Kick-off: pneumatic hand rehabilitation glove with table-top pump unit

A brand that sells therapy aids online wants this set for people whose left hand no longer opens and closes by itself after a stroke. They train at home, often alone. Plan for 20,000 sets a year at a works cost below 45 euros.

On the hand:
- Power must both curl and straighten all five digits. Closing should reach a full fist, about 240 degrees summed along a finger, at four or more cycles a minute.
- The closed hand should hold a 0.3 kg cup.
- The therapist must be able to leave out any digit.
- Fingers are up to 18 mm wide and 16 mm deep, thumbs 21 by 18 mm.
- No more than 200 g may rest on the hand. Nothing hard may stand over 0.5 mm out of the cloth toward the skin.

On the table:
- The unit fits 130 x 150 x 70 mm with its hose unplugged, and may stand 1 m from the hand. The whole set weighs at most 800 g.
- It runs from a 7.4 V battery at an average of 6.5 W, for two hours a charge, and charges by USB-C at 5 V, 2 A.
- Working pressure is 1.1 bar. Everything that holds air must stand 1.3 bar.
- A stop or a flat battery must leave every digit free.
- The other hand must find the keys by touch.

Sets travel as single parcels, and one return eats the margin on several sales. The packed set must survive a 0.8 m drop, and a leaking digit must be replaceable without opening a seam.

The maker moulds plastics and sews cloth goods. It cannot blow-mould elastomers, and its sewing machines cannot run with hard parts on the cloth.

---

**What one finger asks for**

A 0.3 kg cup shared by five digits puts 0.6 N on each. The middle finger is the longest lever, about 120 mm from its first bending place to its tip, so it needs 0.6 x 0.12 = 0.07 N m there. A stiff hand adds an unknown amount, so I want at least twice that in closing. Opening matters as much, because many of these hands are clenched.

**Bellows that push and pull**

A flat bladder on the back of the finger is cheap, but vacuum only flattens it, so it cannot open a hand. A bellows works both ways. Air lengthens it, the cloth strip under it cannot follow, and the digit curls. Vacuum shortens it and draws the digit straight.

The folds are 17 mm over the crests and 11 mm at the necks. At the mean diameter of 14 mm the area is 154 mm², so 1.1 bar gives 16.9 N, acting 14 mm above the cloth. The push falls as the folds stretch. I estimate 12.4 N at 30 degrees a group, or 0.17 N m, and 9.4 N at 40 degrees, or 0.13 N m. Vacuum of 0.6 bar should give about 8 N, or 0.11 N m. A bellows scaled up with its collars and anchors would push harder, but the base anchors' 20 mm rear rims already leave less than 1 mm between the middle and ring fingers.

Each group has four folds between two clips, or between a clip and an anchor. The index and ring fingers and the thumb have six groups, the middle finger seven and the little finger five. Two welded halves would put a seam across every fold, so the bellows is one seamless tube of TPE, 80 Shore A. The maker cannot blow it, so it is bought.

**One air line, five stopcocks**

A solenoid valve for each digit would allow separate programs. It would also add five valves and their switches, and need five hoses or wires to the hand. At 45 euros I choose one air line with a hand-turned stopcock per digit. A 26 mm lever is easy to turn, and a soft sleeve round the plug seals it.

A plain stopcock would keep the air of a digit that is shut, and a stop would not free it. A groove in the plug, 2 mm wide and 0.6 mm deep, therefore opens a shut digit to the room. It meets the digit's port from 41 degrees of turn, and the plug's bore leaves that port only at 53 degrees, so no place of the lever locks air in. The groove costs the plug's mould one more side core.

The line splits on the back of the hand. Making the manifold box itself airtight would mean sealing its whole rim and every hose. Instead, a small six-port distributor holds the air and the box only protects it. Its wall carries 0.13 x 3 / 1.5 = 0.26 MPa at 1.3 bar.

**Hard parts on soft cloth**

Clips and anchors must stay on 2 mm neoprene cloth, but the machines cannot sew with them in place. Each therefore stands on 2.8 mm studs that pass punched holes and are heat-staked into a 1 mm keeper underneath. The keeper sinks 0.6 mm into the cloth and stands 0.4 mm proud, with a rounded edge.

The worst load is 154 x 0.13 = 20 N at 14 mm height, or 280 N mm. The base anchor's stud rows are 14 mm apart and see 20 N. The tip anchor's are 8 mm apart and see 35 N, which is 2.8 MPa in each of two studs.

The bellows snap in from the side after staking, so a leaking one can come out again without touching a seam, if the cloth is folded to move the next digit's anchor aside.

**One pump, reversed, that lets go**

A second pump for vacuum adds 130 g and takes the 675 g set to 805 g, over the limit. It would still need a valve in each line, or one pump would breathe through the other. I use one diaphragm pump of 4 l/min with two three-port valves, one on its inlet and one on its outlet. Both on, it blows room air into the glove; both off, it draws from the glove.

A third valve is open without current and joins the glove to the room. Losing power therefore releases pressure and vacuum alike. It costs 0.75 W all the time.

The other two valves take 1.5 W each, and at that the set would average 7.0 W, 0.5 W over the limit. Once they have pulled in, the controller therefore holds them at half power, by chopping their current to 71 %.

**A low unit for the parcel**

Pump over battery would need 5.2 mm of foot and floor, 1 mm of tape, 19 mm of battery, 32 mm of pump and 12.6 mm from board to face. That is 69.8 mm before any clearance or plugs under the board. Side by side they fit a housing of 115 x 135 mm that stands 60 mm high.

The pump is the heavy piece. It lies in a 2 mm foam sleeve under a clamp, with stops 1.5 mm ahead of its head. The hose plug clicks into an O-ring and pulls out when the hose is tugged. Air at 1.3 bar pushes it out with 0.13 x 19.6 = 2.55 N; the O-ring's hold must be measured against that.

The face is a flat 1.5 mm acrylic sheet over touch springs. Rings engraved 0.3 mm deep mark the keys, and the middle one is larger.

**Hoses and leads**

All tubing is 6.5 x 4 mm silicone. I expect it to kink near a 10 mm bend radius, so the pressure tube bends at 13 mm, the suction tube at 16 mm, and the vent tube runs straight. Five plugged leads serve pump, valves and battery. The pump, battery and three-port valve leads have loops that let the top be lifted before unplugging; the vent valve's lead has none and limits the lift. No wire runs to the glove.

**Making 20,000 sets**

At this volume moulds pay for every plastic piece but the flat face and its film, above all the 25 clips in each set. Housing and manifold box are ABS with drafted walls. Clips, anchors and keepers are nylon, whose studs can be staked. Stopcocks, nipples and the air socket are acetal, and the distributor is PP. The distributor's and stopcocks' caps and the socket's bush are welded ultrasonically. Cloth is die-cut with its stud holes in the same stroke, except the straps, which are laser-cut with their seam lines marked. The laser also cuts and engraves the face.

**Assembly and repair**

All seams are sewn first. Then, digit by digit from the little finger, each stall is drawn over a horn that carries the keepers, the clips are staked, and the bellows with its nipple snaps in. Manifold, stopcocks and hoses follow.

In the tub go battery, pump and clamp. The three valves are pushed onto the air socket and lowered in as one group. The board is screwed into the shell, its leads are plugged in, and four screws from below close the housing. The same screws open it for repair.

**Check against the brief**

- Full fist: missed. Six groups at 40 degrees make 240 on paper and the little finger's five only 200, but the cloth stretches and slides over the knuckles. I estimate 6 mm of stroke a group for 90 degrees in all, and 40 degrees a group is only 9.8 mm, so about 150 degrees is likely. A fist needs 6 x 240 / 90 = 16 mm a group, and more on the little finger, so the bellows must get more or deeper folds, to be worked out with its supplier; they will use more air a cycle.
- Cup: 0.13 N m at the end of the range against 0.07, a little under the factor of two that I want. The new bellows must push no less at 16 mm of stroke; to be tested on stiff hands, as is opening. The 0.07 covers only the cup's weight: held by friction it needs a squeeze, with the thumb against four fingers, which must be worked out before the bellows are ordered.
- Four cycles a minute: to be tested. The bellows hold about 0.06 l, so a swing of 1.7 bar moves 0.10 l of free air. Filling their stretch takes up to 0.09 l more, or 0.15 l at the 16 mm that a fist needs, and the hoses add a little. At 4 l/min a fist then takes about 4.5 s out of 7.5 s, but the pump's flow falls to nothing at 1.1 bar, the most it gives. The time must be worked out from its flow curve, and the pump changed if it passes 7.5 s.
- Leaving out a digit: met, by its stopcock.
- Fit: met, with pockets 20 x 18 mm clear for fingers and 24 x 20 mm for the thumb, less 0.8 mm of depth for seam and keepers, against digits of 18 x 16 and 21 x 18 mm.
- Mass: about 675 g for the set and 170 g on the hand, both to be weighed.
- Skin side: 0.4 mm as drawn against 0.5 mm allowed. How far a keeper sinks varies with cloth and staking, so samples must be measured.
- Unit size: met, 115 x 135 x 60 mm within 130 x 150 x 70 mm. Reach: met, with a hose of about 1.2 m for a distance of 1 m.
- Average power: to be tested. Pump 4 W, vent valve 0.75 W, the other two valves 1.5 W together for half the time and electronics 0.74 W make 4 + 0.75 + 0.75 + 0.74 = 6.2 W. Whether the three-port valves hold against 1.1 bar at half power is to be tested, and the average measured, since only 0.3 W is left.
- Two hours: 14.8 Wh / 6.2 W = 2.4 h, to be tested.
- USB-C charging: to be tested. Two cells in series need 8.4 V, which 5 V cannot give, so a boost charger for 5 V, 2 A stands on the board behind the socket.
- Pressure: the bellows are bought for 1.3 bar, but the pump is specified for 1.1 bar and the solenoid valves for none, so their makers must confirm 1.3 bar; joints and welds are to be leak-tested.
- Free after a stop: met. An open digit lets go through the vent valve, and a shut one through the groove in its stopcock's plug; the groove is one more place to test for leaks.
- Keys by touch: to be tested with users; the engraved rings are only 0.3 mm deep, and a touch key can answer a finger that is still searching. If users fail, the rings must be deeper and the keys slower to answer.
- Drop: to be tested, once there is a pack; none is in the model yet.
- Repair without opening a seam: to be tested. The bellows come out sideways, and the next digit's base anchor is in the way until the cloth between them is folded.
- Works cost: not costed; all pieces and labour must be priced against the 45 euros before release. The single air line, the hand stopcocks and the moulded pieces serve it.

The model below still has the old bellows. I will not release it until they are changed.

design.py (build123d, millimetres) builds the pieces and their assembly, and ends with product, the parts list, where each made piece names the folder of its shop programs. Its other words: bodies: what moves as one, the first standing still; joins: how the copies of a body hold; joints: a tree, each at 0 in the pose drawn; holds_by: the pair that keeps a setting, or hand, or load; stops: copies that meet at the end of a range; cables: drawn only; order: each copy with the way it comes from, and how far; show: about six seconds of the product at work; stands: false if it is held, hung or bolted down; mounted: what a wall, door or bench holds; flexes: a piece that bends as the hinge; slings: cloth or cord fast to two bodies; yearly: how many are made in a year; spec: the ratings, loads, sizes and flows of such a product; drives: what moves each axis; tools: tool points with their payload. Part 1 of 3:

FILE: design.py
"""Pneumatic hand rehabilitation glove (left hand) with its table-top pump unit."""

import math
from itertools import accumulate, pairwise

from build123d import *


# ---------------------------------------------------------------- sizes: glove
# The hand's frame: x from the cuff to the fingers, y toward the little finger, z out of the back of the hand.
HAND = Pos(250, -319, 104) * Rot(Z=132) * Rot(Y=3) * Rot(X=-60)
CLOTH, HOOK = 2, 2  # neoprene cloth; hook tape
SCORE_W, SCORE_DEPTH = 0.3, 0.3  # an engraved line
BACK_L, CUFF_HALF, KNUCKLE_HALF, CROWN, SIDE_R = 74, 39, 51, 28, 10
KNUCKLE_L, KNUCKLE_LINE = 80, ((83, -10), (81, 18))  # the back panel's length at the index finger; its front edge runs ahead of all base anchors
SEAT_L, SEAT_CORNER = 27, 6  # the back panel runs on under the manifold
FLARE = math.degrees(math.atan((KNUCKLE_HALF - CUFF_HALF) / BACK_L))
BACK_SIDE, SIDE_LS = dict(flats=(0, CROWN - SIDE_R), bends=((90, SIDE_R - CLOTH),), corners=(0, 0)), {-1: KNUCKLE_L, 1: BACK_L}
BINDING_W, BINDING_T = 6, 1
CUFF_BINDING = dict(flats=(1, CROWN - SIDE_R), bends=((90, SIDE_R),), width=BINDING_W, corners=(0, 0), thickness=BINDING_T)
FLAP_W = 48
INNER_FLAP = dict(flats=(12, 38), bends=((90, 12),), width=56, corners=(0, 10))  # cut in one with the back panel; it carries the thumb
OUTER_FLAP = dict(flats=(14, 54), bends=((90, 14),), width=FLAP_W, corners=(0, 22))
FLAP_PATCH, FLAP_PATCH_AT = (24, 30, HOOK, 4), 36
THUMB_STRAP = dict(flats=(54, 16), bends=((120, 4),), width=25, corners=(10, 0))
THUMB_STRAP_SEAT, THUMB_TAB, THUMB_PATCH = (46, 62, -25), 16, (24, 16, HOOK, 4)
STRAP_PAD = dict(flats=(3, 9), bends=((120, 6),), width=27, corners=(1, 1))  # lies round the thumb strap in the web
WEB_STRAP_W, WEB_RADII, WEB_PATCH = 10, (20, 7, 14), (20, 7, HOOK, 3)
WEB_TAB, WEB_RAMP, WEB_END, WEB_PATCH_AT = 33, 42, 29, 12
WEB_CLIMB, WEB_TURN = 10, 126  # headings up over the knuckles and down through the web, in degrees
WEB_STRAPS = ((28, -22, 0), (14, 15, 11))  # tab's rear end x, y, and its heading

PITCH, AXIS_H, SINK = 18.5, 14, 0.4  # clip to clip; bellows axis over the cloth; how far a seam draws cloth in
SEAM_ALLOWANCE, TAIL_W, TAIL_L, TIP_L, WING_W = 6, 16, 22, 11, 11
# Clips and anchors stand on pairs of studs, which pass punched holes in the cloth and are heat-staked flush in a keeper under it
STUD_D, STUD_HOLE, STUD_SPAN, STAKE_D, STAKE_H = 2.8, 3, 6.5, 4.4, 0.6
CLIP_ROWS, BASE_ROWS, TIP_ROWS = (0,), (-15, -1), (-4.5, 3.5)
KEEPER_T, KEEPER_RIM, KEEPER_SINK = 1, 3.5, 0.6  # it sinks into the neoprene and stands 0.4 proud, with a round edge
FINGER_ROOM, THUMB_ROOM = 20, 24  # clear width of a pocket: a half round under two straight walls
POCKET_WALL, TIP_SLOPE, BAND_L, SLIT, SEAM_LIP = 8, 55, 18, 4, 0.5
PLAIN, SHORT, BENT = (PITCH, 0), (16, -3), (PITCH, 6)
RUNS = {"index": [PLAIN] * 6, "middle": [PLAIN, *[SHORT] * 4, PLAIN, PLAIN], "ring": [PLAIN] * 6, "little": [PLAIN] * 5,
        "thumb": [PLAIN, PLAIN, *[BENT] * 3, PLAIN]}
GUSSET_CLIPS, GUSSET_SEAM = 2, 7  # clips on the thumb's gusset; its zigzag seam to the backing lies so far before the next
# finger: its base anchor's x and y on the back of the hand, and its splay in degrees
FINGERS = {"index": (72, -36, -5), "middle": (76, -10, 4), "ring": (74, 13, 11), "little": (62, 36, 14)}
THUMB_SEAT, THUMB_DROP, THUMB_SLANT = 40, 3, 20
ANCHOR_MID = 8  # from the middle of a base anchor's seat to its jaw
FOLD_RANGE, PIVOT_H = 40, 2.5

# A digit's bellows is one seamless tube, blown from TPE of 80 Shore A. The shop's blow moulder takes no elastomer, so it is bought.
# To bend with the digit it is drawn group by group, and two groups share the neck between them; no joint is there
FOLDS, FOLD_START = 4, 3
CREST_D, NECK_D, CREST_FLAT, CREST_R, VALLEY_FLAT = 17, 11, 0.9, 0.45, 0.3
FOLD_SKIN, FLANK_T, NECK_T = 0.5, 0.45, 0.9
STEM_D, STEM_BORE, STEM_L, COLLAR_D, COLLAR_T = 9, 6, 3, 11.6, 1.6
HOSE_END, HOSE_BEND = -5, -22  # where a link hose ends on its nipple, and where it bends
CLIP_D, CLIP_W, CLIP_WALL, CLIP_LEGS, FOOT_T = 16, 2 * FOLD_START, 2, 13, 2
CLIP_MOUTH, ROOT_MOUTH, TIP_MOUTH = 7, 7.6, 6.5  # a hollow neck is pinched oval to pass; the nipple fills the root's stem
HOOD_D, HOOD_ROOM, HOOD_RIM, HOOD_WALL, HOSE_EYE, ANCHOR_L, JAW_T = 18, 13.6, 20, 1.5, 7.5, 22, 3
TIP_ANCHOR_L, TIP_CROWN, TIP_CROWN_Z, HEEL_L = 12, 32, 11, 4.5

HOSE_D, HOSE_BORE = 6.5, 4
BARB_D, BARB_CREST, BARB_L, AIR_D = 4.2, 5, 7, 2.4
BARREL_D, COCK_FOOT, COCK_TOP = 11.5, -5, 6
CONE_D, CONE_TAPER, SEAT_TOP = 7.8, 0.08, 3.5
LEVER_L, LEVER_W, LEVER_H, HUB_D, HUB_RECESS_D, LUG_W = 26, 4.6, 4.5, 12, 5, 2
CAP_D, CAP_T, CAP_BORE = 12.5, 1.8, 4.4
# Ultrasonic shear joints in PP and acetal, drawn as moulded: a pilot finds the bore, a band melts into it, and a shoulder stops the horn.
SHEAR, SHEAR_L, PILOT_PLAY, FLASH_TRAP = 0.15, 1.2, 0.05, 0.4  # interference and play a side; the band's length; the mouth's chamfer
LINER_T, LINER_SQUEEZE, LINER_KEY = 1, 0.15, 1.2  # a soft sleeve, keyed in the barrel, seals round the greased plug
LEDGE_Z, LINER_TOP, LINER_PORT, LINER_FLUTE = -4.2, 2.8, 3, (1.6, 0.4)  # it stands on a ledge and fills 84 % of its room
PLUG_VENT = (2, 0.6)  # width and depth of the plug's groove, which opens a shut digit to the room over the sleeve's top
COCKS_AT = {"index": (22, 14), "middle": (22, 8), "ring": (20, 10), "little": (17, 20), "thumb": (-34, 32)}  # along its hose, and its lean in degrees

BOX = HAND * Pos(-10, 6, CROWN + HOOK - SINK) * Rot(Z=8)
BOX_HALF_W, BOX_REAR, BOX_END, BOX_FRONT, BOX_SHOULDER = 20, 36, 43, 41, 14
BASE_H, COVER_H, BOX_WALL, BOX_CORNER, BOX_SCREW_Y, BOX_SEAT = 12, 7, 1.6, 4, 36.5, 3
BELLY_HALF, BELLY_SLOPE, BOX_PATCH = 28, 28, (30, 50, HOOK, 2)  # the base's ends slope up from a flat belly, which carries hook tape
PORT_PITCH, RAIL_D, RAIL_BORE, RAIL_HALF, RAIL_CAP_T, RAIL_SPIGOT = 17, 9, 6, 31.3, 1.2, 2.2
PORT_YS = [(k - 1.5) * PORT_PITCH for k in range(4)]
LABEL_INSET, LABEL_DEPTH = 3.2, 0.3
HOSE_GRIP_X, HOSE_GRIP_D = -6.7, 6.2  # ribs squeeze the two long hoses behind their barbs

# ------------------------------------------------------------ sizes: pump unit
UNIT_W, UNIT_L, UNIT_H, UNIT_R, WALL, FOOT_H = 115, 135, 57, 26, 2.2, 3
TOP = FOOT_H + UNIT_H
SKIRT_Z, RIM_Z, SHELL_DRAFT, TUB_DRAFT, TUB_EDGE = 28, 32, 1.5, 6, 5
TUB_INSET, FLOOR_Z = 2.6, FOOT_H + WALL
LENS_INSET, LENS_T, MASK_T, DECK_T = 5.5, 1.5, 0.5, 2
DECK_Z = TOP - LENS_T - MASK_T
KEY_X, KEY_PITCH, KEY_D, POWER_KEY_D = 28, 20, 13, 15
KEYS = [((KEY_X, k * KEY_PITCH), KEY_D if k else POWER_KEY_D) for k in range(-2, 3)]
DISPLAY_X, DISPLAY, DIGIT_PITCH, SEGMENT_PITCH = -20, (19, 50.3, 8), 12.7, 6.5
LEVEL_ARC, LEVEL_X, LEVEL_STEP, LAMP_D = 75, 8, 5, 3
LEVEL_LAMPS = [(LEVEL_X - LEVEL_ARC * (1 - math.cos(a)), LEVEL_ARC * math.sin(a)) for a in (math.radians(k * LEVEL_STEP) for k in range(-4, 5))]
STATE_LAMPS = [(DISPLAY_X + 5 * i, 36 * j) for i in (-1, 1) for j in (-1, 1)]
CASE_SCREWS = [(26 * i, 53 * j) for i in (-1, 1) for j in (-1, 1)]
FEET = [(38 * i, 43 * j) for i in (-1, 1) for j in (-1, 1)]
BOSS_D, PILOT_D, PILOT_DEEP, SCREW_CLEAR, HEAD_CLEAR, RIB_T = 6.4, 2.3, 10, 3.2, 6.2, 1.4  # for 2.9 thread-forming screws
BOARD_Z, BOARD_T, BOARD_X, BOARD_HALF, BOARD_TAB = 47.4, 1.6, (-53.5, 43), 47, (49, 9)
BOARD_SCREWS = [(x, y * j) for x, y in ((-46, 20), (38, 30)) for j in (-1, 1)]
USB_Y, USB_OPENING = -30, (13, 7)  # takes the moulded grip of a USB-C plug
USB_SOCKET, CHARGER, CHOKE = (7.3, 8.9, 3.2), (4, 4, 0.8, 0.1), (5, 5, 3, 0.5)  # in a row on the board, behind the opening
CHARGER_X, CHOKE_X = -39, -33
AIR_Z, CROSS_X = 29, 42  # height of the hose socket and the inner tubes; the socket's cross
SOCKET_D, SOCKET_FLANGE, BUSH_D, BUSH_L, BUSH_LIP, BUSH_LIP_D = 10.8, 13, 8.4, 5, 1, 10
PLUG_RING, GLAND_D, GLAND_W = (4.5, 1.5), 7, 2.1
GRIP_D, GRIP_L, GRIP_RIBS, NOSE_D, NOSE_L, NOSE_ROOT, NOSE_CONE = 11.5, 11, 4, 5, 11.5, 6.4, 3.5
WAIST_D, NOSE_PLAY = 4.6, 0.2  # the O-ring clicks into the nose's waist
GLAND_X = -BUSH_L - GLAND_W / 2
PUMP_X, PUMP_Z, MOTOR_Y, MOTOR_D, MOTOR_L, HEAD_D, HEAD_L, PUMP_PORT = -27, 24, -45, 28, 36, 32, 27, 7
PUMP_FACE = MOTOR_L + HEAD_L
SLEEVE_Y, SLEEVE_L, SLEEVE_T, CLAMP_W, CLAMP_T, CLAMP_SPAN, CLAMP_EAR = -26, 24, 2, 10, 2.2, 20, 3.5
CRADLE_R = MOTOR_D / 2 + SLEEVE_T - 0.5
VALVE_W, VALVE_H, VALVE_FRAME, VALVE_HEAD, VALVE_PORT = 13, 15, 20, 8, 6
VALVE_YS = (-38.5, 30.5)  # middles of the pressure and the vacuum valve's frames
DUMP_W, DUMP_L, DUMP_AT, DUMP_RIBS = 10, 15, (22, 32), (-4.5, 4.5)  # the vent valve and its saddles
ELBOW_D, ELBOW_BORE = 5.2, 2.6  # the air socket's elbow reaches over the battery, so that the vent tube runs straight
TUBE_BEND = 2 * HOSE_D  # the pressure tube's bend radius
SOCKET_FOOT = 16  # the air socket stands this high on a screw tower under its cross
SENSOR_BODY, SENSOR_PORT_D, SENSOR_H, BOOT_D = (7, 7, 3.4), 3, 10, 7
BATTERY, BATTERY_AT, TAPE = (37, 68, 19), (14.8, -10), (26, 50, 1, 2)
VENT_AT, VENT_PITCH, VENT_SLOT, FELT = (-4, 42), 5, (2, 14), (34, 20, 2, 3)
# socket on the board's underside: place, pins
LEADS = {"pump": ((2, -38), 2), "pressure valve": ((17, -38), 2), "vacuum valve": ((17, 38), 2), "vent valve": ((-8.5, -38), 2),
         "battery": ((0, 38), 3)}
XH_PITCH, XH_H = 2.5, 7  # JST XH

UP = (Align.CENTER, Align.CENTER, Align.MIN)
FORWARD = (Align.MIN, Align.CENTER, Align.CENTER)
BACKWARD = Axis((0, 0, 0), (-1, 0, 0))


# --------------------------------------------------------------------- helpers
def spun(points, axis=Axis.X):
    """A solid of revolution from (along, radius) points."""
    with BuildPart() as part:
        with BuildSketch(Plane(axis.position, x_dir=axis.direction, z_dir=Plane(axis.position, z_dir=axis.direction).x_dir)):
            Polygon(*points, align=None)
        revolve(axis=axis)
    return part.part


def rod(d, start, end, axis=Axis.X, end_d=None):
    return spun([(start, 0), (start, d / 2), (end, (end_d or d) / 2), (end, 0)], axis)


def barb(start, axis=Axis.X, root=2):
    """A hose barb that stands on a face at start and is sunk into it by root."""
    end = start + BARB_L
    return spun([(start - root, 0), (start - root, BARB_D / 2), (end - 3, BARB_D / 2), (end - 3, BARB_CREST / 2), (end, BARB_D / 2 - 0.2),
                 (end, 0)], axis)


def shear_spigot(bore, shoulder, length):
    """The line of a spigot that is welded into that bore, as (along, radius) from its end up to its shoulder."""
    end, pilot, band = shoulder - length, bore / 2 - PILOT_PLAY, bore / 2 + SHEAR
    return [(end, pilot - 0.15), (end + 0.15, pilot), (shoulder - SHEAR_L, pilot), (shoulder - SHEAR_L + SHEAR, band), (shoulder, band)]


def at(place, x=0, y=0, z=0):
    return (place * Pos(x, y, z)).position


def way(place, x=0, y=0, z=0):
    return (at(place, x, y, z) - place.position).normalized()


def aimed(origin, along, up):
    """A frame with x along and z as near to up as can be."""
    along = along.normalized()
    return Location(Plane(origin, x_dir=along, z_dir=up - along * up.dot(along)))


def drafted(section, plane, depth, taper):
    """A sketch drawn out from a parting plane, with draft; a negative depth goes the other way."""
    with BuildPart() as part:
        with BuildSketch():
            add(section)
        extrude(amount=abs(depth), taper=taper)
        if depth < 0:
            mirror(about=Plane.XY, mode=Mode.REPLACE)
    return part.part.moved(Location(plane))


def rounded_plate(width, length, thickness, corner):
    with BuildPart() as part:
        with BuildSketch():
            RectangleRounded(width, length, corner)
        extrude(amount=thickness)
    return part.part


def tubing(path):
    with BuildPart() as part:
        with BuildSketch(Plane(path @ 0, z_dir=path % 0)):
            Circle(HOSE_D / 2)
            Circle(HOSE_BORE / 2, mode=Mode.SUBTRACT)
        sweep(path=path)
    return part.part


def bent_path(points, radius=None):
    """Straight runs through the points, with an arc at each corner; without a radius, as wide as the runs allow."""
    points, edges = [Vector(p) for p in points], []
    start = points[0]
    for before, corner, after in zip(points, points[1:], points[2:]):
        a, b = (corner - before).normalized(), (after - corner).normalized()
        back = radius * math.tan(math.radians(a.get_angle(b)) / 2) if radius else 0.48 * min((corner - before).length, (after - corner).length)
        edges += [Edge.make_line(start, corner - a * back), Edge.make_tangent_arc(corner - a * back, a, corner + b * back)]
        start = corner + b * back
    return Wire([*edges, Edge.make_line(start, points[-1])])


# -------------------------------------------------------- the hand's skeleton
def rim(side):
    """The frame on the back panel's lower edge: side -1 at the thumb, 1 at the little finger."""
    return Pos(0, side * CUFF_HALF, 0) * Rot(Z=side * FLARE)


def shoulder(side, along, back=0, lift=0):
    """The frame on the back of the hand where the panel begins to roll down to that edge, with x outward."""
    return rim(side) * Pos(along, -side * (SIDE_R + back), CROWN + lift) * Rot(Z=side * 90)


def seat(along, angle, splay):
    """A frame on the back panel's roll at the thumb, that angle down from the crown."""
    return HAND * rim(-1) * Pos(along, SIDE_R, CROWN - SIDE_R) * Rot(X=angle) * Pos(Z=SIDE_R) * Rot(Z=splay)


def chain(run, start):
    """The frames of a digit's anchors and clips, all in one plane, on top of its backing."""
    frames = [start]
    for pitch, curl in run:
        frames.append(frames[-1] * Pos(pitch / 2) * Rot(Y=curl) * Pos(pitch / 2))
    return frames


ROOTS = {name: Pos(x, y, CROWN) * Rot(Z=splay) for name, (x, y, splay) in FINGERS.items()}
ROOTS["thumb"] = rim(-1) * Pos(THUMB_SEAT, 0, -THUMB_DROP) * Rot(Y=THUMB_SLANT) * Rot(X=90) * Pos(ANCHOR_MID)
STATIONS = {name: chain(RUNS[name], HAND * root * Pos(Z=CLOTH - 2 * SINK)) for name, root in ROOTS.items()}
DIGITS = list(STATIONS)


def stud_places(rows, x=0):
    return [(x + row, side * STUD_SPAN / 2) for row in rows for side in (-1, 1)]


def section_place(digit, k):
    a, b = (at(f, z=AXIS_H) for f in STATIONS[digit][k - 1 : k + 1])
    return aimed(a, b - a, way(STATIONS[digit][k], z=1))


def pivot(digit, k):
    a, b = (at(f, z=PIVOT_H) for f in STATIONS[digit][k - 1 : k + 1])
    return (a + b) / 2


def inlet(digit, x):
    return at(section_place(digit, 1), x)


def port(y, x):
    return at(BOX, x, y, BASE_H)


def finger_run(digit):
    """The air line of a finger: distributor, first bend, second bend, bellows."""
    y = PORT_YS[DIGITS.index(digit)]
    return port(y, RAIL_D / 2 + 0.5), port(y, BOX_HALF_W + 2.5), inlet(digit, HOSE_BEND), inlet(digit, HOSE_END)


def cock_place(digit):
    along, lean = COCKS_AT[digit]
    if digit == "thumb":
        return section_place(digit, 1) * Pos(along) * Rot(X=lean)
    _, a, b, _ = finger_run(digit)
    return aimed(a, b - a, way(HAND, z=1)) * Pos(along) * Rot(X=lean)


# ------------------------------------------------------------------------ cloth
# All cloth is cut flat; it is drawn rolled as it lies round the hand.
def allowance(angle, radius, thickness=CLOTH):
    return math.radians(abs(angle)) * (radius + thickness / 2)


def flat_point(frame, x, y):
    return tuple(at(frame, x, y))[:2]


def blank(outline, thickness=CLOTH, holes=()):
    """A flat piece under z = 0, from (x, y, corner radius), with its holes for studs."""
    with BuildPart() as part:
        with BuildSketch() as sketch:
            Polygon(*[p[:2] for p in outline], align=None)
            for x, y, radius in outline:
                if radius:
                    fillet(sketch.vertices().sort_by_distance((x, y, 0))[0], radius)
            if holes:
                with Locations(holes):
                    Circle(STUD_HOLE / 2, mode=Mode.SUBTRACT)
        extrude(amount=thickness, dir=(0, 0, -1))
    return part.part


def roll_centre(angle, radius, thickness):
    """Its height over the outer face; a negative angle rolls up."""
    return -radius - thickness if angle > 0 else radius


def draped(outline, rolls=(), thickness=CLOTH, holes=()):
    """A blank, rolled down at each (x in the flat, angle, inner radius)."""
    piece = blank(outline, thickness, holes)
    for x, angle, radius in reversed(rolls):
        arc = allowance(angle, radius, thickness)
        axis = Axis((x - arc / 2, 0, roll_centre(angle, radius, thickness)), (0, angle, 0))
        near, far = split(piece, Plane.YZ.offset(x - arc / 2), Keep.BOTTOM), split(piece, Plane.YZ.offset(x + arc / 2), Keep.TOP)
        with BuildPart() as part:
            add(near)
            revolve(near.faces().group_by(Axis.X)[-1], axis, abs(angle))
            add(far.moved(Pos(-arc)).rotate(axis, abs(angle)))
        piece = part.part
    return piece


def strip_frames(flats, bends, thickness=CLOTH, **_):
    """Where each flat of a rolled strip begins, on its outer face."""
    frames = [Location()]
    for flat, (angle, radius) in zip(flats, bends):
        centre = roll_centre(angle, radius, thickness)
        frames.append(frames[-1] * Pos(flat, 0, centre) * Rot(Y=angle) * Pos(Z=-centre))
    return frames


def strip(flats, bends, width, corners, thickness=CLOTH):
    """A die-cut strip that lies round the hand: flats, rolls (angle, inner radius), and the corner radii of its two ends."""
    frames = strip_frames(flats, bends, thickness)
    with BuildPart() as part:
        for k, (frame, flat) in enumerate(zip(frames, flats)):
            if not flat:
                continue
            with BuildSketch(Plane(frame)) as outline:
                Rectangle(flat, width, align=FORWARD[:2])
                for end, last in ((0, 0), (-1, len(flats) - 1)):
                    if k == last and corners[end]:
                        fillet(outline.vertices().group_by(Axis.X)[end], corners[end])
            extrude(amount=-thickness)
        for frame, flat, (angle, radius) in zip(frames, flats, bends):
            with BuildSketch(Plane(at(frame, flat, 0, -thickness / 2), x_dir=(0, 1, 0), z_dir=way(frame, x=1))):
                Rectangle(width, thickness)
            revolve(axis=Axis(at(frame, flat, 0, roll_centre(angle, radius, thickness)), (0, angle, 0)), revolution_arc=abs(angle))
    return part.part


def back_outline(wings=((), ())):
    """The flat of the back of the hand with the manifold's seat; wings: the corners of its two sides, unrolled."""
    def edge(side, wing):
        rear, front = (shoulder(side, along).position for along in (0, SIDE_LS[side]))
        return [(-SEAT_L, rear.Y, SEAT_CORNER), (rear.X, rear.Y, 0), *wing, (front.X, front.Y, 0)]

    return [*edge(-1, wings[0]), *((x, y, 0) for x, y in KNUCKLE_LINE), *edge(1, wings[1])[::-1]]


def flap_frame(side, sizes):
    return rim(side) * Location(Plane((sizes["width"] / 2, 0, 0), x_dir=(0, 0, -1), z_dir=(0, side, 0)))


def root_holes(digit):
    return [ROOTS[digit] * Pos(*place) for place in stud_places(BASE_ROWS)]


def make_back_panel():
    crown, flap = blank(back_outline()), strip(**INNER_FLAP)
    sides = [shoulder(side, length / 2) * strip(**BACK_SIDE, width=length) for side, length in SIDE_LS.items()]
    with BuildPart() as part:
        with Locations((0, 0, CROWN)):
            add(crown)
        add(sides)
        with Locations(flap_frame(-1, INNER_FLAP)):
            add(flap)
        with Locations([hole for digit in DIGITS for hole in root_holes(digit)]):
            Cylinder(STUD_HOLE / 2, 4 * CLOTH, mode=Mode.SUBTRACT)
    return part.part


def make_cuff_binding():
    return strip(**CUFF_BINDING)


def binding_cut(flats, bends, width, corners, all_round):
    """Tape on a flap's face: all round its free edge, or only along the cuff."""
    (angle, radius), half, corner = bends[0], width / 2, corners[1]
    arc, inner = allowance(angle, radius + CLOTH, BINDING_T), half - BINDING_W
    end = sum(flats) + arc
    if all_round:
        outline = [(0, -half, 0), (end, -half, corner), (end, half, corner), (0, half, 0), (0, inner, 0),
                   *((end - BINDING_W, side * inner, corner - BINDING_W) for side in (1, -1)), (0, -inner, 0)]
    else:
        outline = [(0, -half, 0), (end - corner, -half, 0), (end - corner, -inner, 0), (0, -inner, 0)]
    return dict(outline=outline, rolls=[(flats[0] + arc / 2, angle, radius + CLOTH)], thickness=BINDING_T)


def flap_place(side):
    return HAND * flap_frame(side, OUTER_FLAP if side > 0 else INNER_FLAP)


WEB_STRAP_TOP = CROWN + HOOK + CLOTH - SINK
PALM_DEPTH = OUTER_FLAP["flats"][0] + OUTER_FLAP["bends"][0][1] + CLOTH


def web_strap_sizes():
    """The strap climbs between two knuckles, dives through the web and runs across the palm to the outer flap."""
    bends = tuple(zip((-WEB_CLIMB, WEB_CLIMB + WEB_TURN, 180 - WEB_TURN), WEB_RADII))
    fall = WEB_STRAP_TOP + PALM_DEPTH + CLOTH + strip_frames((WEB_TAB, WEB_RAMP, 0), bends)[-1].position.Z
    return dict(flats=(WEB_TAB, WEB_RAMP, fall / math.sin(math.radians(WEB_TURN)), WEB_END), bends=bends, width=WEB_STRAP_W, corners=(4, 4))


def make_outer_flap():
    return strip(**OUTER_FLAP)


def strap(sizes, patch, patch_at):
    """A strap with the seam round its hook patch."""
    cloth, (length, width, _, corner) = strip(**sizes), patch
    with BuildPart() as part:
        add(cloth)
        with BuildSketch():
            with Locations((patch_at, 0)):
                RectangleRounded(length + SCORE_W, width + SCORE_W, corner + SCORE_W / 2)
                RectangleRounded(length - SCORE_W, width - SCORE_W, corner - SCORE_W / 2, mode=Mode.SUBTRACT)
        extrude(amount=-SCORE_DEPTH, mode=Mode.SUBTRACT)
    return part.part


def make_web_strap():
    return strap(web_strap_sizes(), WEB_PATCH, WEB_PATCH_AT)


def make_thumb_strap():
    return strap(THUMB_STRAP, THUMB_PATCH, THUMB_TAB)


def make_strap_pad():
    return strip(**STRAP_PAD)


def make_manifold_hook_patch():
    return rounded_plate(*BOX_PATCH)


def make_flap_hook_patch():
    return rounded_plate(*FLAP_PATCH)


def make_thumb_hook_patch():
    return rounded_plate(*THUMB_PATCH)


def make_web_hook_patch():
    return rounded_plate(*WEB_PATCH)


DRAPE_R = 20


def backing_cut(room, run, root=True, tip=True, wing=0):
    """One strip from the base anchor to the tip, punched for the studs. It is as wide as band and pocket where these are sewn on;
    a wing widens one side of its root. The thumb's has a seam between its gusset (no tip) and its backing (no root)."""
    xs = [0, *accumulate(pitch for pitch, _ in run)]
    narrow, wide, front = room / 2 - 0.5, room / 2 + CLOTH + SEAM_LIP, CLIP_W / 2 + 0.5

    def edge(side):
        points = [(-TAIL_L, TAIL_W / 2, 4), (front, TAIL_W / 2, 0)] if root else [(-GUSSET_SEAM, narrow, 0)]
        if side == wing:
            points += [(front, narrow + WING_W, 2), (xs[1], narrow + WING_W, 8), (xs[2], narrow, 0)]
        elif root:
            points += [(front + SEAM_ALLOWANCE, narrow, 0)]
        if tip:
            band = xs[-3] - BAND_L
            points += [(band - SEAM_ALLOWANCE, narrow, 0), (band, wide, 0), (xs[-1] + TIP_L, wide, wide - 0.5)]
        else:
            points += [(xs[-1] - GUSSET_SEAM, narrow, 0)]
        return [(x, side * y, radius) for x, y, radius in points]

    rows = [BASE_ROWS if root else CLIP_ROWS, *[CLIP_ROWS] * (len(run) - 1), TIP_ROWS if tip else ()]
    return dict(outline=edge(-1) + edge(1)[::-1], rolls=[(x + pitch / 2, curl, DRAPE_R) for x, (pitch, curl) in zip(xs, run) if curl],
                holes=[place for x, row in zip(xs, rows) for place in stud_places(row, x)])


CUTS = {
    "index_backing": backing_cut(FINGER_ROOM, RUNS["index"], wing=-1),
    "middle_backing": backing_cut(FINGER_ROOM, RUNS["middle"]),
    "ring_backing": backing_cut(FINGER_ROOM, RUNS["ring"]),
    "little_backing": backing_cut(FINGER_ROOM, RUNS["little"]),
    "thumb_gusset": backing_cut(THUMB_ROOM, RUNS["thumb"][: GUSSET_CLIPS + 1], tip=False, wing=1),
    "thumb_backing": backing_cut(THUMB_ROOM, RUNS["thumb"][GUSSET_CLIPS + 1 :], root=False),
    "inner_flap_binding": binding_cut(**INNER_FLAP, all_round=False),
    "outer_flap_binding": binding_cut(**OUTER_FLAP, all_round=True),
}


def make_index_backing():
    return draped(**CUTS["index_backing"])


def make_middle_backing():
    return draped(**CUTS["middle_backing"])


def make_ring_backing():
    return draped(**CUTS["ring_backing"])


def make_little_backing():
    return draped(**CUTS["little_backing"])


def make_thumb_gusset():
    return draped(**CUTS["thumb_gusset"])


def make_thumb_backing():
    return draped(**CUTS["thumb_backing"])


def make_inner_flap_binding():
    return draped(**CUTS["inner_flap_binding"])


def make_outer_flap_binding():
    return draped(**CUTS["outer_flap_binding"])


# Bands and pockets are overlocked to the backing, rim to rim. Their x runs from the clip at which the slit on the palm side parts them.
POCKET_AXIS = Pos(Z=-CLOTH - POCKET_WALL)
CAP_RISE = POCKET_WALL / math.sin(math.radians(TIP_SLOPE))
MITRE = math.tan(math.radians(TIP_SLOPE / 2))


def along_round(end, angle):
    """An end of a half round is (x at its walls, what it gains at the bottom)."""
    return end[0] + end[1] * math.sin(math.radians(angle))


def trough(room, ends, tops):
    """A half round under z = 0 between its two ends, and two walls with their upper corners at x = tops."""
    with BuildPart() as part:
        for angle in range(0, 181, 15):
            start, end = (along_round(e, angle) for e in ends)
            with BuildSketch(Plane.XY.rotated((angle, 0, 0))):
                with Locations((start, -(room + CLOTH) / 2)):
                    Rectangle(end - start, CLOTH, align=FORWARD[:2])
        loft()
        with BuildSketch(*(Plane.XZ.offset(side * (room + CLOTH) / 2) for side in (-1, 1))):
            Polygon(*((x, 0) for x, _ in ends), *((x, POCKET_WALL) for x in tops[::-1]), align=None)
        extrude(amount=CLOTH / 2, both=True)
    return part.part


def cap_bulge(room):
    return (room + CLOTH) / 2 / math.tan(math.radians(TIP_SLOPE))


def knee(room):
    """Where the pocket's cap begins to slope up to the backing's tip."""
    slope = math.radians(TIP_SLOPE)
    return 2 * PITCH + TIP_L - SEAM_LIP - (CAP_RISE + cap_bulge(room)) * math.cos(slope) - (room / 2 + CLOTH) * math.sin(slope)


def band_cut(room):
    return dict(room=room, ends=((-BAND_L, -SLIT / 2), (0, -SLIT / 2)), tops=(-BAND_L, 0))


def pocket_cut(room):
    return dict(room=room, ends=((0, SLIT / 2), (knee(room), (room + CLOTH) / 2 * MITRE)), tops=(0, knee(room) - POCKET_WALL * MITRE))


def cap_cut(room):
    return dict(room=room, ends=((0, -(room + CLOTH) / 2 * MITRE), (CAP_RISE, cap_bulge(room))), tops=(POCKET_WALL * MITRE,))


def make_pocket_band():
    return trough(**band_cut(FINGER_ROOM))


def make_pocket():
    return trough(**pocket_cut(FINGER_ROOM))


def make_pocket_cap():
    return trough(**cap_cut(FINGER_ROOM))


def make_thumb_band():
    return trough(**band_cut(THUMB_ROOM))


def make_thumb_pocket():
    return trough(**pocket_cut(THUMB_ROOM))


def make_thumb_cap():
    return trough(**cap_cut(THUMB_ROOM))


# ---------------------------------------------------------------------- bellows
SHOULDER = 0.8  # from the end of the folds to the inner end of a stem


def bellows_lines(length, root=False, tip=False):
    """The outer and the inner line of a group of folds, as (x, radius) from the middle of the neck at its wrist end."""
    crest, neck, stem, pitch = CREST_D / 2, NECK_D / 2, STEM_D / 2, (length - 2 * FOLD_START) / FOLDS
    top, foot, bore = CREST_FLAT / 2, (pitch - VALLEY_FLAT) / 2, neck - FLANK_T
    lean = (foot - top) / (crest - neck)
    inner_top, inner_foot = top - FLANK_T + FOLD_SKIN * lean, foot - FLANK_T + FLANK_T * lean
    outer, inner = [], []
    for k in range(FOLDS):
        x = FOLD_START + (k + 0.5) * pitch
        outer += [(x - foot, neck), (x - top, crest), (x + top, crest), (x + foot, neck)]
        inner += [(x - inner_foot, bore), (x - inner_top, crest - FOLD_SKIN), (x + inner_top, crest - FOLD_SKIN), (x + inner_foot, bore)]
    if root:
        collar = CLIP_W / 2 - JAW_T - 0.2
        outer = [(-STEM_L, stem), (collar - COLLAR_T, stem), (collar - COLLAR_T, COLLAR_D / 2), (collar, COLLAR_D / 2), (collar, stem),
                 (outer[0][0], stem), *outer]
        inner = [(-STEM_L, STEM_BORE / 2 + 0.4), (-STEM_L + 0.6, STEM_BORE / 2), (FOLD_START + SHOULDER, STEM_BORE / 2), *inner]
    else:
        outer, inner = [(-FOLD_START, neck), *outer], [(-FOLD_START, neck - NECK_T), (FOLD_START, neck - NECK_T), *inner]
    if tip:
        collar = length - CLIP_W / 2 + JAW_T + 0.3
        outer += [(outer[-1][0], stem), (collar, stem), (collar, COLLAR_D / 2), (collar + COLLAR_T, COLLAR_D / 2), (collar + COLLAR_T, 0)]
        inner += [(length - FOLD_START - SHOULDER, STEM_BORE / 2), (collar + 0.4, STEM_BORE / 2), (collar + 0.4, 0)]
    else:
        outer += [(length + FOLD_START, neck)]
        inner += [(length - FOLD_START, neck - NECK_T), (length + FOLD_START, neck - NECK_T)]
    return outer, inner


def bellows(group=PLAIN, **end):
    """A group of folds as it lies between two clips."""
    near, far = (at(frame, z=AXIS_H) for frame in chain([group], Location()))
    outer, inner = bellows_lines((far - near).length, **end)
    with BuildPart() as part:
        with BuildSketch() as wall:
            Polygon(*inner, *outer[::-1], align=None)
            fillet(wall.vertices().group_by(Axis.Y)[-1], CREST_R)
        revolve(axis=Axis.X)
    return part.part


def make_root_bellows():
    return bellows(root=True)


def make_middle_bellows():
    return bellows()


def make_short_bellows():
    return bellows(SHORT)


def make_bent_bellows():
    return bellows(BENT)


def make_tip_bellows():
    return bellows(tip=True)


NIPPLE_FLANGE, NIPPLE_NOSE = HOSE_END + 0.5, FOLD_START + SHOULDER + 2.2


def nipple_bores(reach=1):
    """The passage of a bellows nipple, from the hose's end and from the bellows' end."""
    step, tail = -STEM_L, NIPPLE_FLANGE - BARB_L
    return [spun([(end + side * reach, 0), (end + side * reach, r), (end, r), (step, r - 0.1), (step, 0)])
            for end, side, r in ((tail, -1, AIR_D / 2), (NIPPLE_NOSE, 1, STEM_BORE / 2 - 1.2))]


def make_bellows_nipple():  # its head snaps behind the shoulder in the first fold
    r, flange, head = STEM_BORE / 2, -STEM_L - 0.2, NIPPLE_NOSE - 2
    stem = spun([(NIPPLE_FLANGE, 0), (NIPPLE_FLANGE, r + 0.8), (flange, r + 0.8), (flange, r + 0.2), (head, r + 0.2), (head, r + 0.7),
                 (NIPPLE_NOSE, r - 0.2), (NIPPLE_NOSE, 0)])
    tail, bores = barb(-NIPPLE_FLANGE, BACKWARD), nipple_bores()
    with BuildPart() as part:
        add([stem, tail])
        add(bores, mode=Mode.SUBTRACT)
    return part.part


def arch(d):
    """The section of a clip or anchor: a ring round the bellows on two legs."""
    with BuildSketch() as sketch:
        with Locations((0, AXIS_H)):
            Circle(d / 2)
        Rectangle(CLIP_LEGS, AXIS_H, align=UP[1:])
    return sketch.sketch


def jaw(d, mouth):
    """A seat for a neck of diameter d, open to the thumb side through a flared mouth."""
    lip = [(0, mouth / 2), (-d / 2, mouth / 2), (-d / 2 - 7, mouth / 2 + 2)]
    with BuildSketch() as sketch:
        with Locations((0, AXIS_H)):
            Circle(d / 2)
            Polygon(*lip, *((y, -z) for y, z in lip[::-1]), align=None)
    return sketch.sketch


def keeper_top(layers):
    """Where a keeper's face lies under the sole, with so many layers of cloth squeezed between."""
    return layers * (SINK - CLOTH) + KEEPER_SINK


def keeper(rows):
    with BuildPart() as part:
        with BuildSketch(Plane.XY.offset(-KEEPER_T)):
            with Locations((sum(rows) / len(rows), 0)):
                RectangleRounded(rows[-1] - rows[0] + 2 * KEEPER_RIM, STUD_SPAN + 2 * KEEPER_RIM, KEEPER_RIM - 0.2)
        extrude(amount=KEEPER_T)
        fillet(part.faces().sort_by(Axis.Z)[0].edges(), KEEPER_T - 0.4)
        with Locations([Pos(x, y, -KEEPER_T) * Rot(X=180) for x, y in stud_places(rows)]):
            CounterSinkHole(STUD_HOLE / 2, STAKE_D / 2, KEEPER_T, 2 * math.degrees(math.atan((STAKE_D - STUD_HOLE) / 2 / STAKE_H)))
    return part.part


def make_clip_keeper():
    return keeper(CLIP_ROWS)


def make_base_keeper():
    return keeper(BASE_ROWS)


def make_tip_keeper():
    return keeper(TIP_ROWS)


def studs(rows, layers, staked):
    """As moulded, a stud is longer by what fills the keeper's countersink."""
    r, neck, head, end = STUD_D / 2, STUD_HOLE / 2, STAKE_D / 2, keeper_top(layers) - KEEPER_T
    proud = STAKE_H * ((head**2 + head * neck + neck**2) / (3 * r**2) - 1)
    point = [(end, 0), (end, head), (end + STAKE_H, neck), (end + STAKE_H, r)] if staked else [
        (end - proud, 0), (end - proud, r - 0.3), (end - proud + 0.3, r)]
    return [spun([*point, (0, r + 0.05), (FOOT_T / 2, r + 0.05), (FOOT_T / 2, 0)], Axis((x, y, 0), (0, 0, 1))) for x, y in stud_places(rows)]


def make_clip(staked=True):
    outside, seat_, pegs = arch(CLIP_D), jaw(NECK_D, CLIP_MOUTH), studs(CLIP_ROWS, 1, staked)
    with BuildSketch() as ring:
        add(outside)
        with Locations((0, FOOT_T)):
            RectangleRounded(CLIP_LEGS - 2 * CLIP_WALL, AXIS_H - NECK_D / 2 - CLIP_WALL - FOOT_T, 0.6, align=UP[1:], mode=Mode.SUBTRACT)
        add(seat_, mode=Mode.SUBTRACT)
    halves = [drafted(ring.sketch, Plane.YZ, side * CLIP_W / 2, 0.6) for side in (-1, 1)]
    with BuildPart() as part:
        add([*halves, *pegs])
    return part.part


def side_room(x0, x1, to_floor, reach=HOOD_D):
    """The room in an anchor that takes the bellows' collar from the thumb side."""
    r, draft = HOOD_ROOM / 2, reach / 80
    with BuildPart() as part:
        with BuildSketch(Plane.YZ.offset(x0 - 1)):
            with Locations((0, AXIS_H)):
                Circle(r)
                Polygon((0, r), (-reach, r + draft), (-reach, -r - draft), (0, -r), align=None)
            if to_floor:
                leg = CLIP_LEGS / 2 - CLIP_WALL
                Polygon((leg, FOOT_T + 0.2), (leg, AXIS_H), (-reach, AXIS_H), (-reach, FOOT_T + 0.2 - (reach + leg) / 80), align=None)
        extrude(amount=x1 - x0 + 2)
        with BuildSketch():
            Polygon((x0 - draft, -reach), (x1 + draft, -reach), (x1 - draft, reach), (x0 + draft, reach), align=None)
        extrude(amount=2 * AXIS_H, mode=Mode.INTERSECT)
    return part.part


def leg_hollow(x, depth):
    with BuildSketch() as hollow:
        with Locations((0, FOOT_T)):
            RectangleRounded(CLIP_LEGS - 2 * CLIP_WALL, AXIS_H - HOOD_ROOM / 2 - CLIP_WALL - FOOT_T, 0.6, align=UP[1:])
    return drafted(hollow.sketch, Plane.YZ.offset(x), depth, 0.6)


ANCHOR_REAR = CLIP_W / 2 - ANCHOR_L
BASE_ROOM, BASE_HOLLOW = (ANCHOR_REAR + HOOD_WALL, CLIP_W / 2 - JAW_T, False), (CLIP_W / 2, HOOD_WALL - ANCHOR_L)
TIP_ROOM = (JAW_T - CLIP_W / 2, TIP_ANCHOR_L - CLIP_W - 0.4, True)


def make_base_anchor(staked=True):
    """Its studs pass the backing and the back panel. The link hose passes a closed eye in the rear wall, which takes its side pull."""
    axis = Axis((0, 0, AXIS_H), (1, 0, 0))
    solids = [drafted(arch(HOOD_D), Plane.YZ.offset(ANCHOR_REAR), ANCHOR_L, 0.6), rod(HOOD_RIM, ANCHOR_REAR, ANCHOR_REAR + 1.2, axis, HOOD_RIM - 0.2),
              *studs(BASE_ROWS, 2, staked)]
    hollows, seat_ = [side_room(*BASE_ROOM), leg_hollow(*BASE_HOLLOW), rod(HOSE_EYE, ANCHOR_REAR, -ANCHOR_MID, axis)], jaw(STEM_D, ROOT_MOUTH)
    with BuildPart() as part:
        add(solids)
        add(hollows, mode=Mode.SUBTRACT)
        with BuildSketch(Plane.YZ.offset(CLIP_W / 2)):
            add(seat_)
        extrude(amount=-JAW_T - 1, mode=Mode.SUBTRACT)
    return part.part


def make_tip_anchor(staked=True):
    """A box that is open to the thumb side, with one pair of studs ahead of its jaw and one under its heel."""
    rear, seat_ = Plane.YZ.offset(-CLIP_W / 2), jaw(STEM_D, TIP_MOUTH)
    with BuildSketch() as sole:  # the heel lies under the last folds
        Rectangle(CLIP_LEGS, FOOT_T, align=UP[1:])
    hood, heel = drafted(arch(HOOD_D), rear, TIP_ANCHOR_L + 1, 0.6), drafted(sole.sketch, rear, -HEEL_L, 0.6)
    room, pegs = side_room(*TIP_ROOM), studs(TIP_ROWS, 1, staked)
    with BuildPart() as part:
        add(hood)
        with Locations((TIP_ANCHOR_L - CLIP_W / 2 - TIP_CROWN, 0, TIP_CROWN_Z)):  # the crowned front
            Cylinder(TIP_CROWN, 2 * HOOD_D, rotation=(90, 0, 90), mode=Mode.INTERSECT)
        fillet(part.faces().sort_by(Axis.X)[-1].edges(), 1)
        add([heel, *pegs])
        add(room, mode=Mode.SUBTRACT)
        with BuildSketch(rear):
            add(seat_)
        extrude(amount=JAW_T + 1, mode=Mode.SUBTRACT)
    return part.part


# -------------------------------------------------------------------- stopcocks
def cone_d(z):
    return CONE_D + CONE_TAPER * z


def barrel_bore(top=COCK_TOP, tight=0):
    key_top = min(top, SEAT_TOP)
    key = extrude(Pos(0, CONE_D / 2 - 0.1, key_top) * Rectangle(LINER_KEY, 1.8), LEDGE_Z - key_top, taper=1)
    return rod(cone_d(LEDGE_Z) + tight, LEDGE_Z, top, Axis.Z, cone_d(top) + tight) + key


def liner_bore():
    return rod(cone_d(LEDGE_Z) - 2 * LINER_T, LEDGE_Z, LINER_TOP, Axis.Z, cone_d(LINER_TOP) - 2 * LINER_T)


def make_stopcock_sleeve():
    cone, hollows = barrel_bore(LINER_TOP, 0.04), [liner_bore(), rod(LINER_PORT, -BARREL_D, BARREL_D)]
    width, depth = LINER_FLUTE
    with BuildPart() as flute:  # the squeezed rubber bulges into these, between the ports' lands
        with BuildSketch(Plane.XZ):
            Polygon(*((cone_d(z) / 2 - depth, z) for z in (LINER_TOP, LEDGE_Z)), (CONE_D, LEDGE_Z), (CONE_D, LINER_TOP), align=None)
        extrude(amount=width / 2, both=True)
    with BuildPart() as part:
        add(cone)
        add(hollows, mode=Mode.SUBTRACT)
        with Locations([Rot(Z=side * turn) for side in (-1, 1) for turn in (58, 122)], Rot(Z=-90)):
            add(flute.part, mode=Mode.SUBTRACT)
    return part.part


def make_stopcock_body():
    r = BARREL_D / 2
    barrel = spun([(COCK_FOOT, 0), (COCK_FOOT, r - 0.1), (0, r), (COCK_TOP, r - 0.1), (COCK_TOP, 0)], Axis.Z)
    barbs, bore, passage = [barb(r), barb(r, BACKWARD)], barrel_bore(), rod(AIR_D, -r - BARB_L, r + BARB_L)
    with BuildPart() as part:
        add([barrel, *barbs])
        add([bore, passage], mode=Mode.SUBTRACT)
        Cylinder(cone_d(LEDGE_Z) / 2 - LINER_T + LINER_SQUEEZE + 0.15, 2 * COCK_TOP, mode=Mode.SUBTRACT)  # the plug passes the ledge
        with PolarLocations(0, 2), Locations((-LUG_W / 2, -LUG_W / 2, SEAT_TOP)):  # a quarter turn for the plug's two lugs
            Box(BARREL_D, BARREL_D, COCK_TOP - SEAT_TOP, align=Align.MIN, mode=Mode.SUBTRACT)
    return part.part


HUB_UNDER, CAP_Z = COCK_TOP + 0.4, COCK_FOOT - 0.2 - CAP_T


def lever_recess(top):
    r = HUB_RECESS_D / 2
    return spun([(2.4, 0), (2.4, r - 0.7), (HUB_UNDER - 0.5, r - 0.6), (HUB_UNDER, r - 0.1), (HUB_UNDER + LEVER_H, r), (top, r), (top, 0)], Axis.Z)


def shank_core(end):
    return spun([(end, 0), (end, 1.1), (CAP_Z, 1.1), (-2.4, 1), (-2.4, 0)], Axis.Z)


def make_stopcock_plug():
    foot, collar, top, liner = CAP_Z + CAP_T, SEAT_TOP + 0.3, HUB_UNDER + LEVER_H, LINER_T - LINER_SQUEEZE
    shank = spun([(CAP_Z, 0), *shear_spigot(CAP_BORE, foot, CAP_T), (foot, cone_d(foot) / 2 - liner),
                  (collar, cone_d(collar) / 2 - liner), (collar, CONE_D / 2 - 0.1), (HUB_UNDER, CONE_D / 2 - 0.1),
                  (HUB_UNDER, HUB_D / 2), (top - 0.6, HUB_D / 2), (top, HUB_D / 2 - 0.6), (top, 0)], Axis.Z)
    hollows = [lever_recess(top + 1), shank_core(CAP_Z - 1), rod(AIR_D, -BARREL_D, BARREL_D)]
    with BuildPart() as part:
        for x, width, height in ((0, LEVER_W + 3, LEVER_H - 0.3), (LEVER_L / 2, LEVER_W, LEVER_H - 0.9)):
            with BuildSketch(Plane.YZ.offset(x)):
                with Locations((0, HUB_UNDER + LEVER_H / 2)):
                    RectangleRounded(width, height, 1.3)
        loft()
        fillet(part.faces().sort_by(Axis.X)[-1].edges(), 1)
        mirror(about=Plane.YZ)
        add(shank)
        with Locations((0, 0, collar)):
            Box(BARREL_D - 0.2, LUG_W, HUB_UNDER - collar + 0.2, align=UP)
        with Locations((0, PLUG_VENT[1] + liner - CONE_D / 2, -1)):  # a quarter turn brings this groove to the bellows' port
            Box(PLUG_VENT[0], CONE_D, SEAT_TOP + 1, align=(Align.CENTER, Align.MAX, Align.MIN), mode=Mode.SUBTRACT)
        add(hollows, mode=Mode.SUBTRACT)
    return part.part


def make_stopcock_cap():
    with BuildPart() as part:
        Cylinder(CAP_D / 2, CAP_T, align=UP)
        Cylinder(CAP_BORE / 2, CAP_T, align=UP, mode=Mode.SUBTRACT)
    return part.part


# --------------------------------------------------------------------- manifold
def box_outline(inset=0):
    with BuildSketch() as sketch:
        with BuildLine():
            Line((-BOX_HALF_W, BOX_REAR), (-BOX_HALF_W, -BOX_REAR))
            ThreePointArc((-BOX_HALF_W, -BOX_REAR), (0, -BOX_END), (BOX_SHOULDER, -BOX_FRONT))
            ThreePointArc((BOX_SHOULDER, -BOX_FRONT), (BOX_HALF_W, 0), (BOX_SHOULDER, BOX_FRONT))
            ThreePointArc((BOX_SHOULDER, BOX_FRONT), (0, BOX_END), (-BOX_HALF_W, BOX_REAR))
        make_face()
        fillet(sketch.vertices(), BOX_CORNER)
        if inset:
            offset(amount=-inset)
    return sketch.sketch


def box_depth(side):
    return COVER_H if side > 0 else BASE_H


def box_form(side, inset=0):
    """One half of the manifold box as a solid, from the parting at z = 0 toward side."""
    block, slope = drafted(box_outline(inset), Plane.XY, side * (box_depth(side) - inset), 2), math.radians(BELLY_SLOPE)
    with BuildPart() as part:
        add(block)
        if side < 0:
            with BuildSketch(Plane.YZ):
                with Locations((BELLY_HALF - inset * math.tan(slope / 2), inset - BASE_H)):
                    Polygon((0, 0), (BOX_HALF_W, 0), (BOX_HALF_W, BOX_HALF_W * math.tan(slope)), align=None)
                mirror(about=Plane.YZ)
            extrude(amount=BOX_END, both=True, mode=Mode.SUBTRACT)
        outside = [edge for face in part.faces() if side * face.normal_at().Z > 0.5 for edge in face.edges()]
        fillet([edge for edge in outside if outside.count(edge) == 1], 2.2 - inset)
    return part.part


RAIL_PORTS = [Axis((0, y, 0), (x, 0, 0)) for x, ys in ((1, PORT_YS), (-1, PORT_YS[::3])) for y in ys]


def hose_notches():
    return [rod(HOSE_D + 0.3, RAIL_D, BOX_HALF_W + 1, axis) for axis in RAIL_PORTS]


def box_half(side):
    outside, room, notches = box_form(side), box_form(side, BOX_WALL), hose_notches()
    rail = rod(RAIL_D + 0.2, -RAIL_HALF - RAIL_CAP_T, RAIL_HALF + RAIL_CAP_T, Axis.Y)
    grips = [rod(HOSE_GRIP_D, 0, RAIL_D, axis) for axis in RAIL_PORTS[4:]]
    within = box_form(side, BOX_WALL / 2)
    with BuildPart() as ribs:
        with BuildSketch(Plane.XY.offset(side * (box_depth(side) - 1))):  # saddles for the distributor
            with Locations((0, -PORT_PITCH), (0, PORT_PITCH)):
                Rectangle(RAIL_D + 3, 1.2)
        extrude(amount=-side * (box_depth(side) - 2), taper=0.6)
        with BuildSketch(Plane.XY.offset(side * (box_depth(side) - 1))):  # hose grips
            with Locations([(HOSE_GRIP_X, y) for y in PORT_YS[::3]]):
                Rectangle(RIB_T, 12)
        extrude(amount=-side * (box_depth(side) - 1.2), taper=0.6)
        add(within, mode=Mode.INTERSECT)
    with BuildPart() as part:
        add(outside)
        add(room, mode=Mode.SUBTRACT)
        add(ribs.part)
        add([rail, *grips, *notches], mode=Mode.SUBTRACT)
    return part.part


BOX_SCREWS = [(0, -BOX_SCREW_Y), (0, BOX_SCREW_Y)]


def head_cores():
    return [rod(4.9, -BASE_H, -BOX_SEAT, Axis((x, y, 0), (0, 0, 1)), 4.6) for x, y in BOX_SCREWS]


def make_manifold_base():
    half, heads, within = box_half(-1), head_cores(), box_form(-1, BOX_WALL / 2)
    with BuildPart() as part:
        with Locations([(x, y, -BASE_H) for x, y in BOX_SCREWS]):
            Cone(3.75, 3.5, BASE_H, align=UP)
        add(within, mode=Mode.INTERSECT)
        add(half)
        add(heads, mode=Mode.SUBTRACT)
        with Locations([(x, y, -BASE_H) for x, y in BOX_SCREWS]):
            Cylinder(1.25, BASE_H, align=UP, mode=Mode.SUBTRACT)
        with Locations([(x, y, -1) for x, y in BOX_SCREWS]):  # the cover's bosses pilot here
            Cone(2.35, 2.6, 1, align=UP, mode=Mode.SUBTRACT)
    return part.part


def make_manifold_cover():
    half, label = box_half(1), box_outline(LABEL_INSET)
    with BuildPart() as part:
        add(half)
        with BuildSketch(Plane.XY.offset(COVER_H)):
            add(label)
        extrude(amount=-LABEL_DEPTH, mode=Mode.SUBTRACT)
        with Locations([(x, y, -1) for x, y in BOX_SCREWS]):
            Cone(2.2, 2.35, COVER_H, align=UP)
            Cone(0.9, 0.82, COVER_H - 0.4, align=UP, mode=Mode.SUBTRACT)
    return part.part

def rail_bore(end, side):
    """One half of the rail's passage, from the middle out."""
    r = RAIL_BORE / 2
    return spun([(0, 0), (0, r - 0.4), (RAIL_HALF - 3, r), (RAIL_HALF - FLASH_TRAP / 2, r), (RAIL_HALF, r + FLASH_TRAP), (end, r + FLASH_TRAP),
                 (end, 0)], Axis((0, 0, 0), (0, side, 0)))


def make_distributor():
    rail, barbs = rod(RAIL_D, -RAIL_HALF, RAIL_HALF, Axis.Y), [barb(RAIL_D / 2, axis) for axis in RAIL_PORTS]
    bores = [*(rail_bore(RAIL_HALF + 1, side) for side in (-1, 1)), *(rod(AIR_D, 0.5, RAIL_D / 2 + BARB_L, axis) for axis in RAIL_PORTS)]
    with BuildPart() as part:
        add([rail, *barbs])
        for bore in bores:
            add(bore, mode=Mode.SUBTRACT)
    return part.part


def make_distributor_cap():  # its flange seats on the rail's end at z = 0
    hollow = RAIL_BORE / 2 - RAIL_CAP_T
    return spun([(0, 0), (0, hollow - 0.1), (-RAIL_SPIGOT, hollow), *shear_spigot(RAIL_BORE, 0, RAIL_SPIGOT), (0, RAIL_D / 2),
                 (RAIL_CAP_T, RAIL_D / 2 - 0.1), (RAIL_CAP_T, 0)], Axis.Z)


# ------------------------------------------------------------------------ hoses
ON_BARB = BARREL_D / 2 + 0.6
PLUG = Pos(UNIT_W / 2, 0, AIR_Z)
THUMB_LOOP = [(-36, -58, 20), (-55, -43, 32)]
HOSE_SAG = (296, -392, 22)
HOSE_ON_TABLE = [(350, -362), (368, -274), (352, -200), (280, -196), (121, -210), (114, -142), (275, -152), (343, -140), (340, -38),
                 (309, -24), (258, -49), (223, -40), (189, -2), (145, -5)]  # 1.2 m in all


def feed_hose(digit):
    a, b, _, _ = finger_run(digit)
    return tubing(bent_path([a, b, at(cock_place(digit), -ON_BARB)], 12))


def link_hose(digit):
    _, _, c, d = finger_run(digit)
    return tubing(bent_path([at(cock_place(digit), ON_BARB), c, d], 12))


def make_thumb_link_hose():
    return tubing(Edge.make_line((COCKS_AT["thumb"][0] + ON_BARB, 0, 0), (HOSE_END, 0, 0)))


def make_thumb_hose():
    cock, y = cock_place("thumb"), PORT_YS[0]
    return tubing(bent_path([at(cock, -ON_BARB), at(cock, -18), *(at(HAND, *p) for p in THUMB_LOOP), port(y, -BOX_HALF_W - 22),
                             port(y, -RAIL_D / 2 - 0.5)]))


def make_main_hose():
    y, through = PORT_YS[-1], [HOSE_SAG, *((x, y, HOSE_D / 2) for x, y in HOSE_ON_TABLE)]
    return tubing(bent_path([port(y, -RAIL_D / 2 - 0.5), port(y, -BOX_HALF_W - 22), *through, at(PLUG, GRIP_L + 26), at(PLUG, GRIP_L + 0.2)]))


def plug_bore(start, end):
    return spun([(start, 0), (start, AIR_D / 2 - 0.1), (0, AIR_D / 2 - 0.2), (end, AIR_D / 2), (end, 0)])


def make_hose_plug():
    r, nose, waist, step = GRIP_D / 2, NOSE_D / 2, WAIST_D / 2, GRIP_L / (2 * GRIP_RIBS - 1)
    ribs = [p for k in range(GRIP_RIBS)
            for p in ((2 * k * step, 3.9), (2 * k * step + 0.1, r), ((2 * k + 1) * step - 0.1, r), ((2 * k + 1) * step, 3.9))]
    outside = spun([(-NOSE_L, 0), (-NOSE_L, nose - 0.5), (1.5 - NOSE_L, nose), (GLAND_X - 1.5, nose), (GLAND_X - 1.1, waist),
                    (GLAND_X + 0.7, waist), (GLAND_X + 1.1, nose), (-NOSE_CONE, nose), (0, NOSE_ROOT / 2), *ribs, (GRIP_L, 0)])
    tail, bore = barb(GRIP_L), plug_bore(-NOSE_L, GRIP_L + BARB_L)
    with BuildPart() as part:
        add([outside, tail])
        add(bore, mode=Mode.SUBTRACT)
    return part.part


# -------------------------------------------------------------------- pump unit
def case_outline(inset):
    with BuildSketch() as sketch:
        RectangleRounded(UNIT_W - 2 * inset, UNIT_L - 2 * inset, UNIT_R - inset)
    return sketch.sketch


def case_form(inset, z0, z1, draft, edge):
    """A drafted block of the unit's outline from z0 to z1, with its far edge rounded."""
    outline = case_outline(inset)
    with BuildPart() as part:
        add(drafted(outline, Plane.XY.offset(z0), z1 - z0, draft))
        fillet(part.faces().sort_by(Axis.Z)[-1 if z1 > z0 else 0].edges(), edge)
    return part.part


def wall_notch(d, x0, side):
    """A slot for the air socket, open upward (side 1) or downward (-1)."""
    with BuildPart() as part:
        with BuildSketch(Plane.YZ.offset(x0)):
            with Locations((0, AIR_Z)):
                Circle(d / 2)
                Polygon((-d / 2, 0), (d / 2, 0), (d / 2 + 0.3, 6 * side), (-d / 2 - 0.3, 6 * side), align=None)
        extrude(amount=UNIT_W / 2 + 1 - x0)
    return part.part


def usb_core(x0, x1):
    with BuildPart() as part:
        with BuildSketch(Plane.YZ.offset(x0)):
            with Locations((USB_Y, BOARD_Z + BOARD_T + 1.6)):
                RectangleRounded(*USB_OPENING, 3)
        extrude(amount=x1 - x0)
    return part.part


def boss_cores():
    return [rod(3.2, RIM_Z + PILOT_DEEP + 1.2, DECK_Z, Axis((x, y, 0), (0, 0, 1)), 3.5) for x, y in CASE_SCREWS]
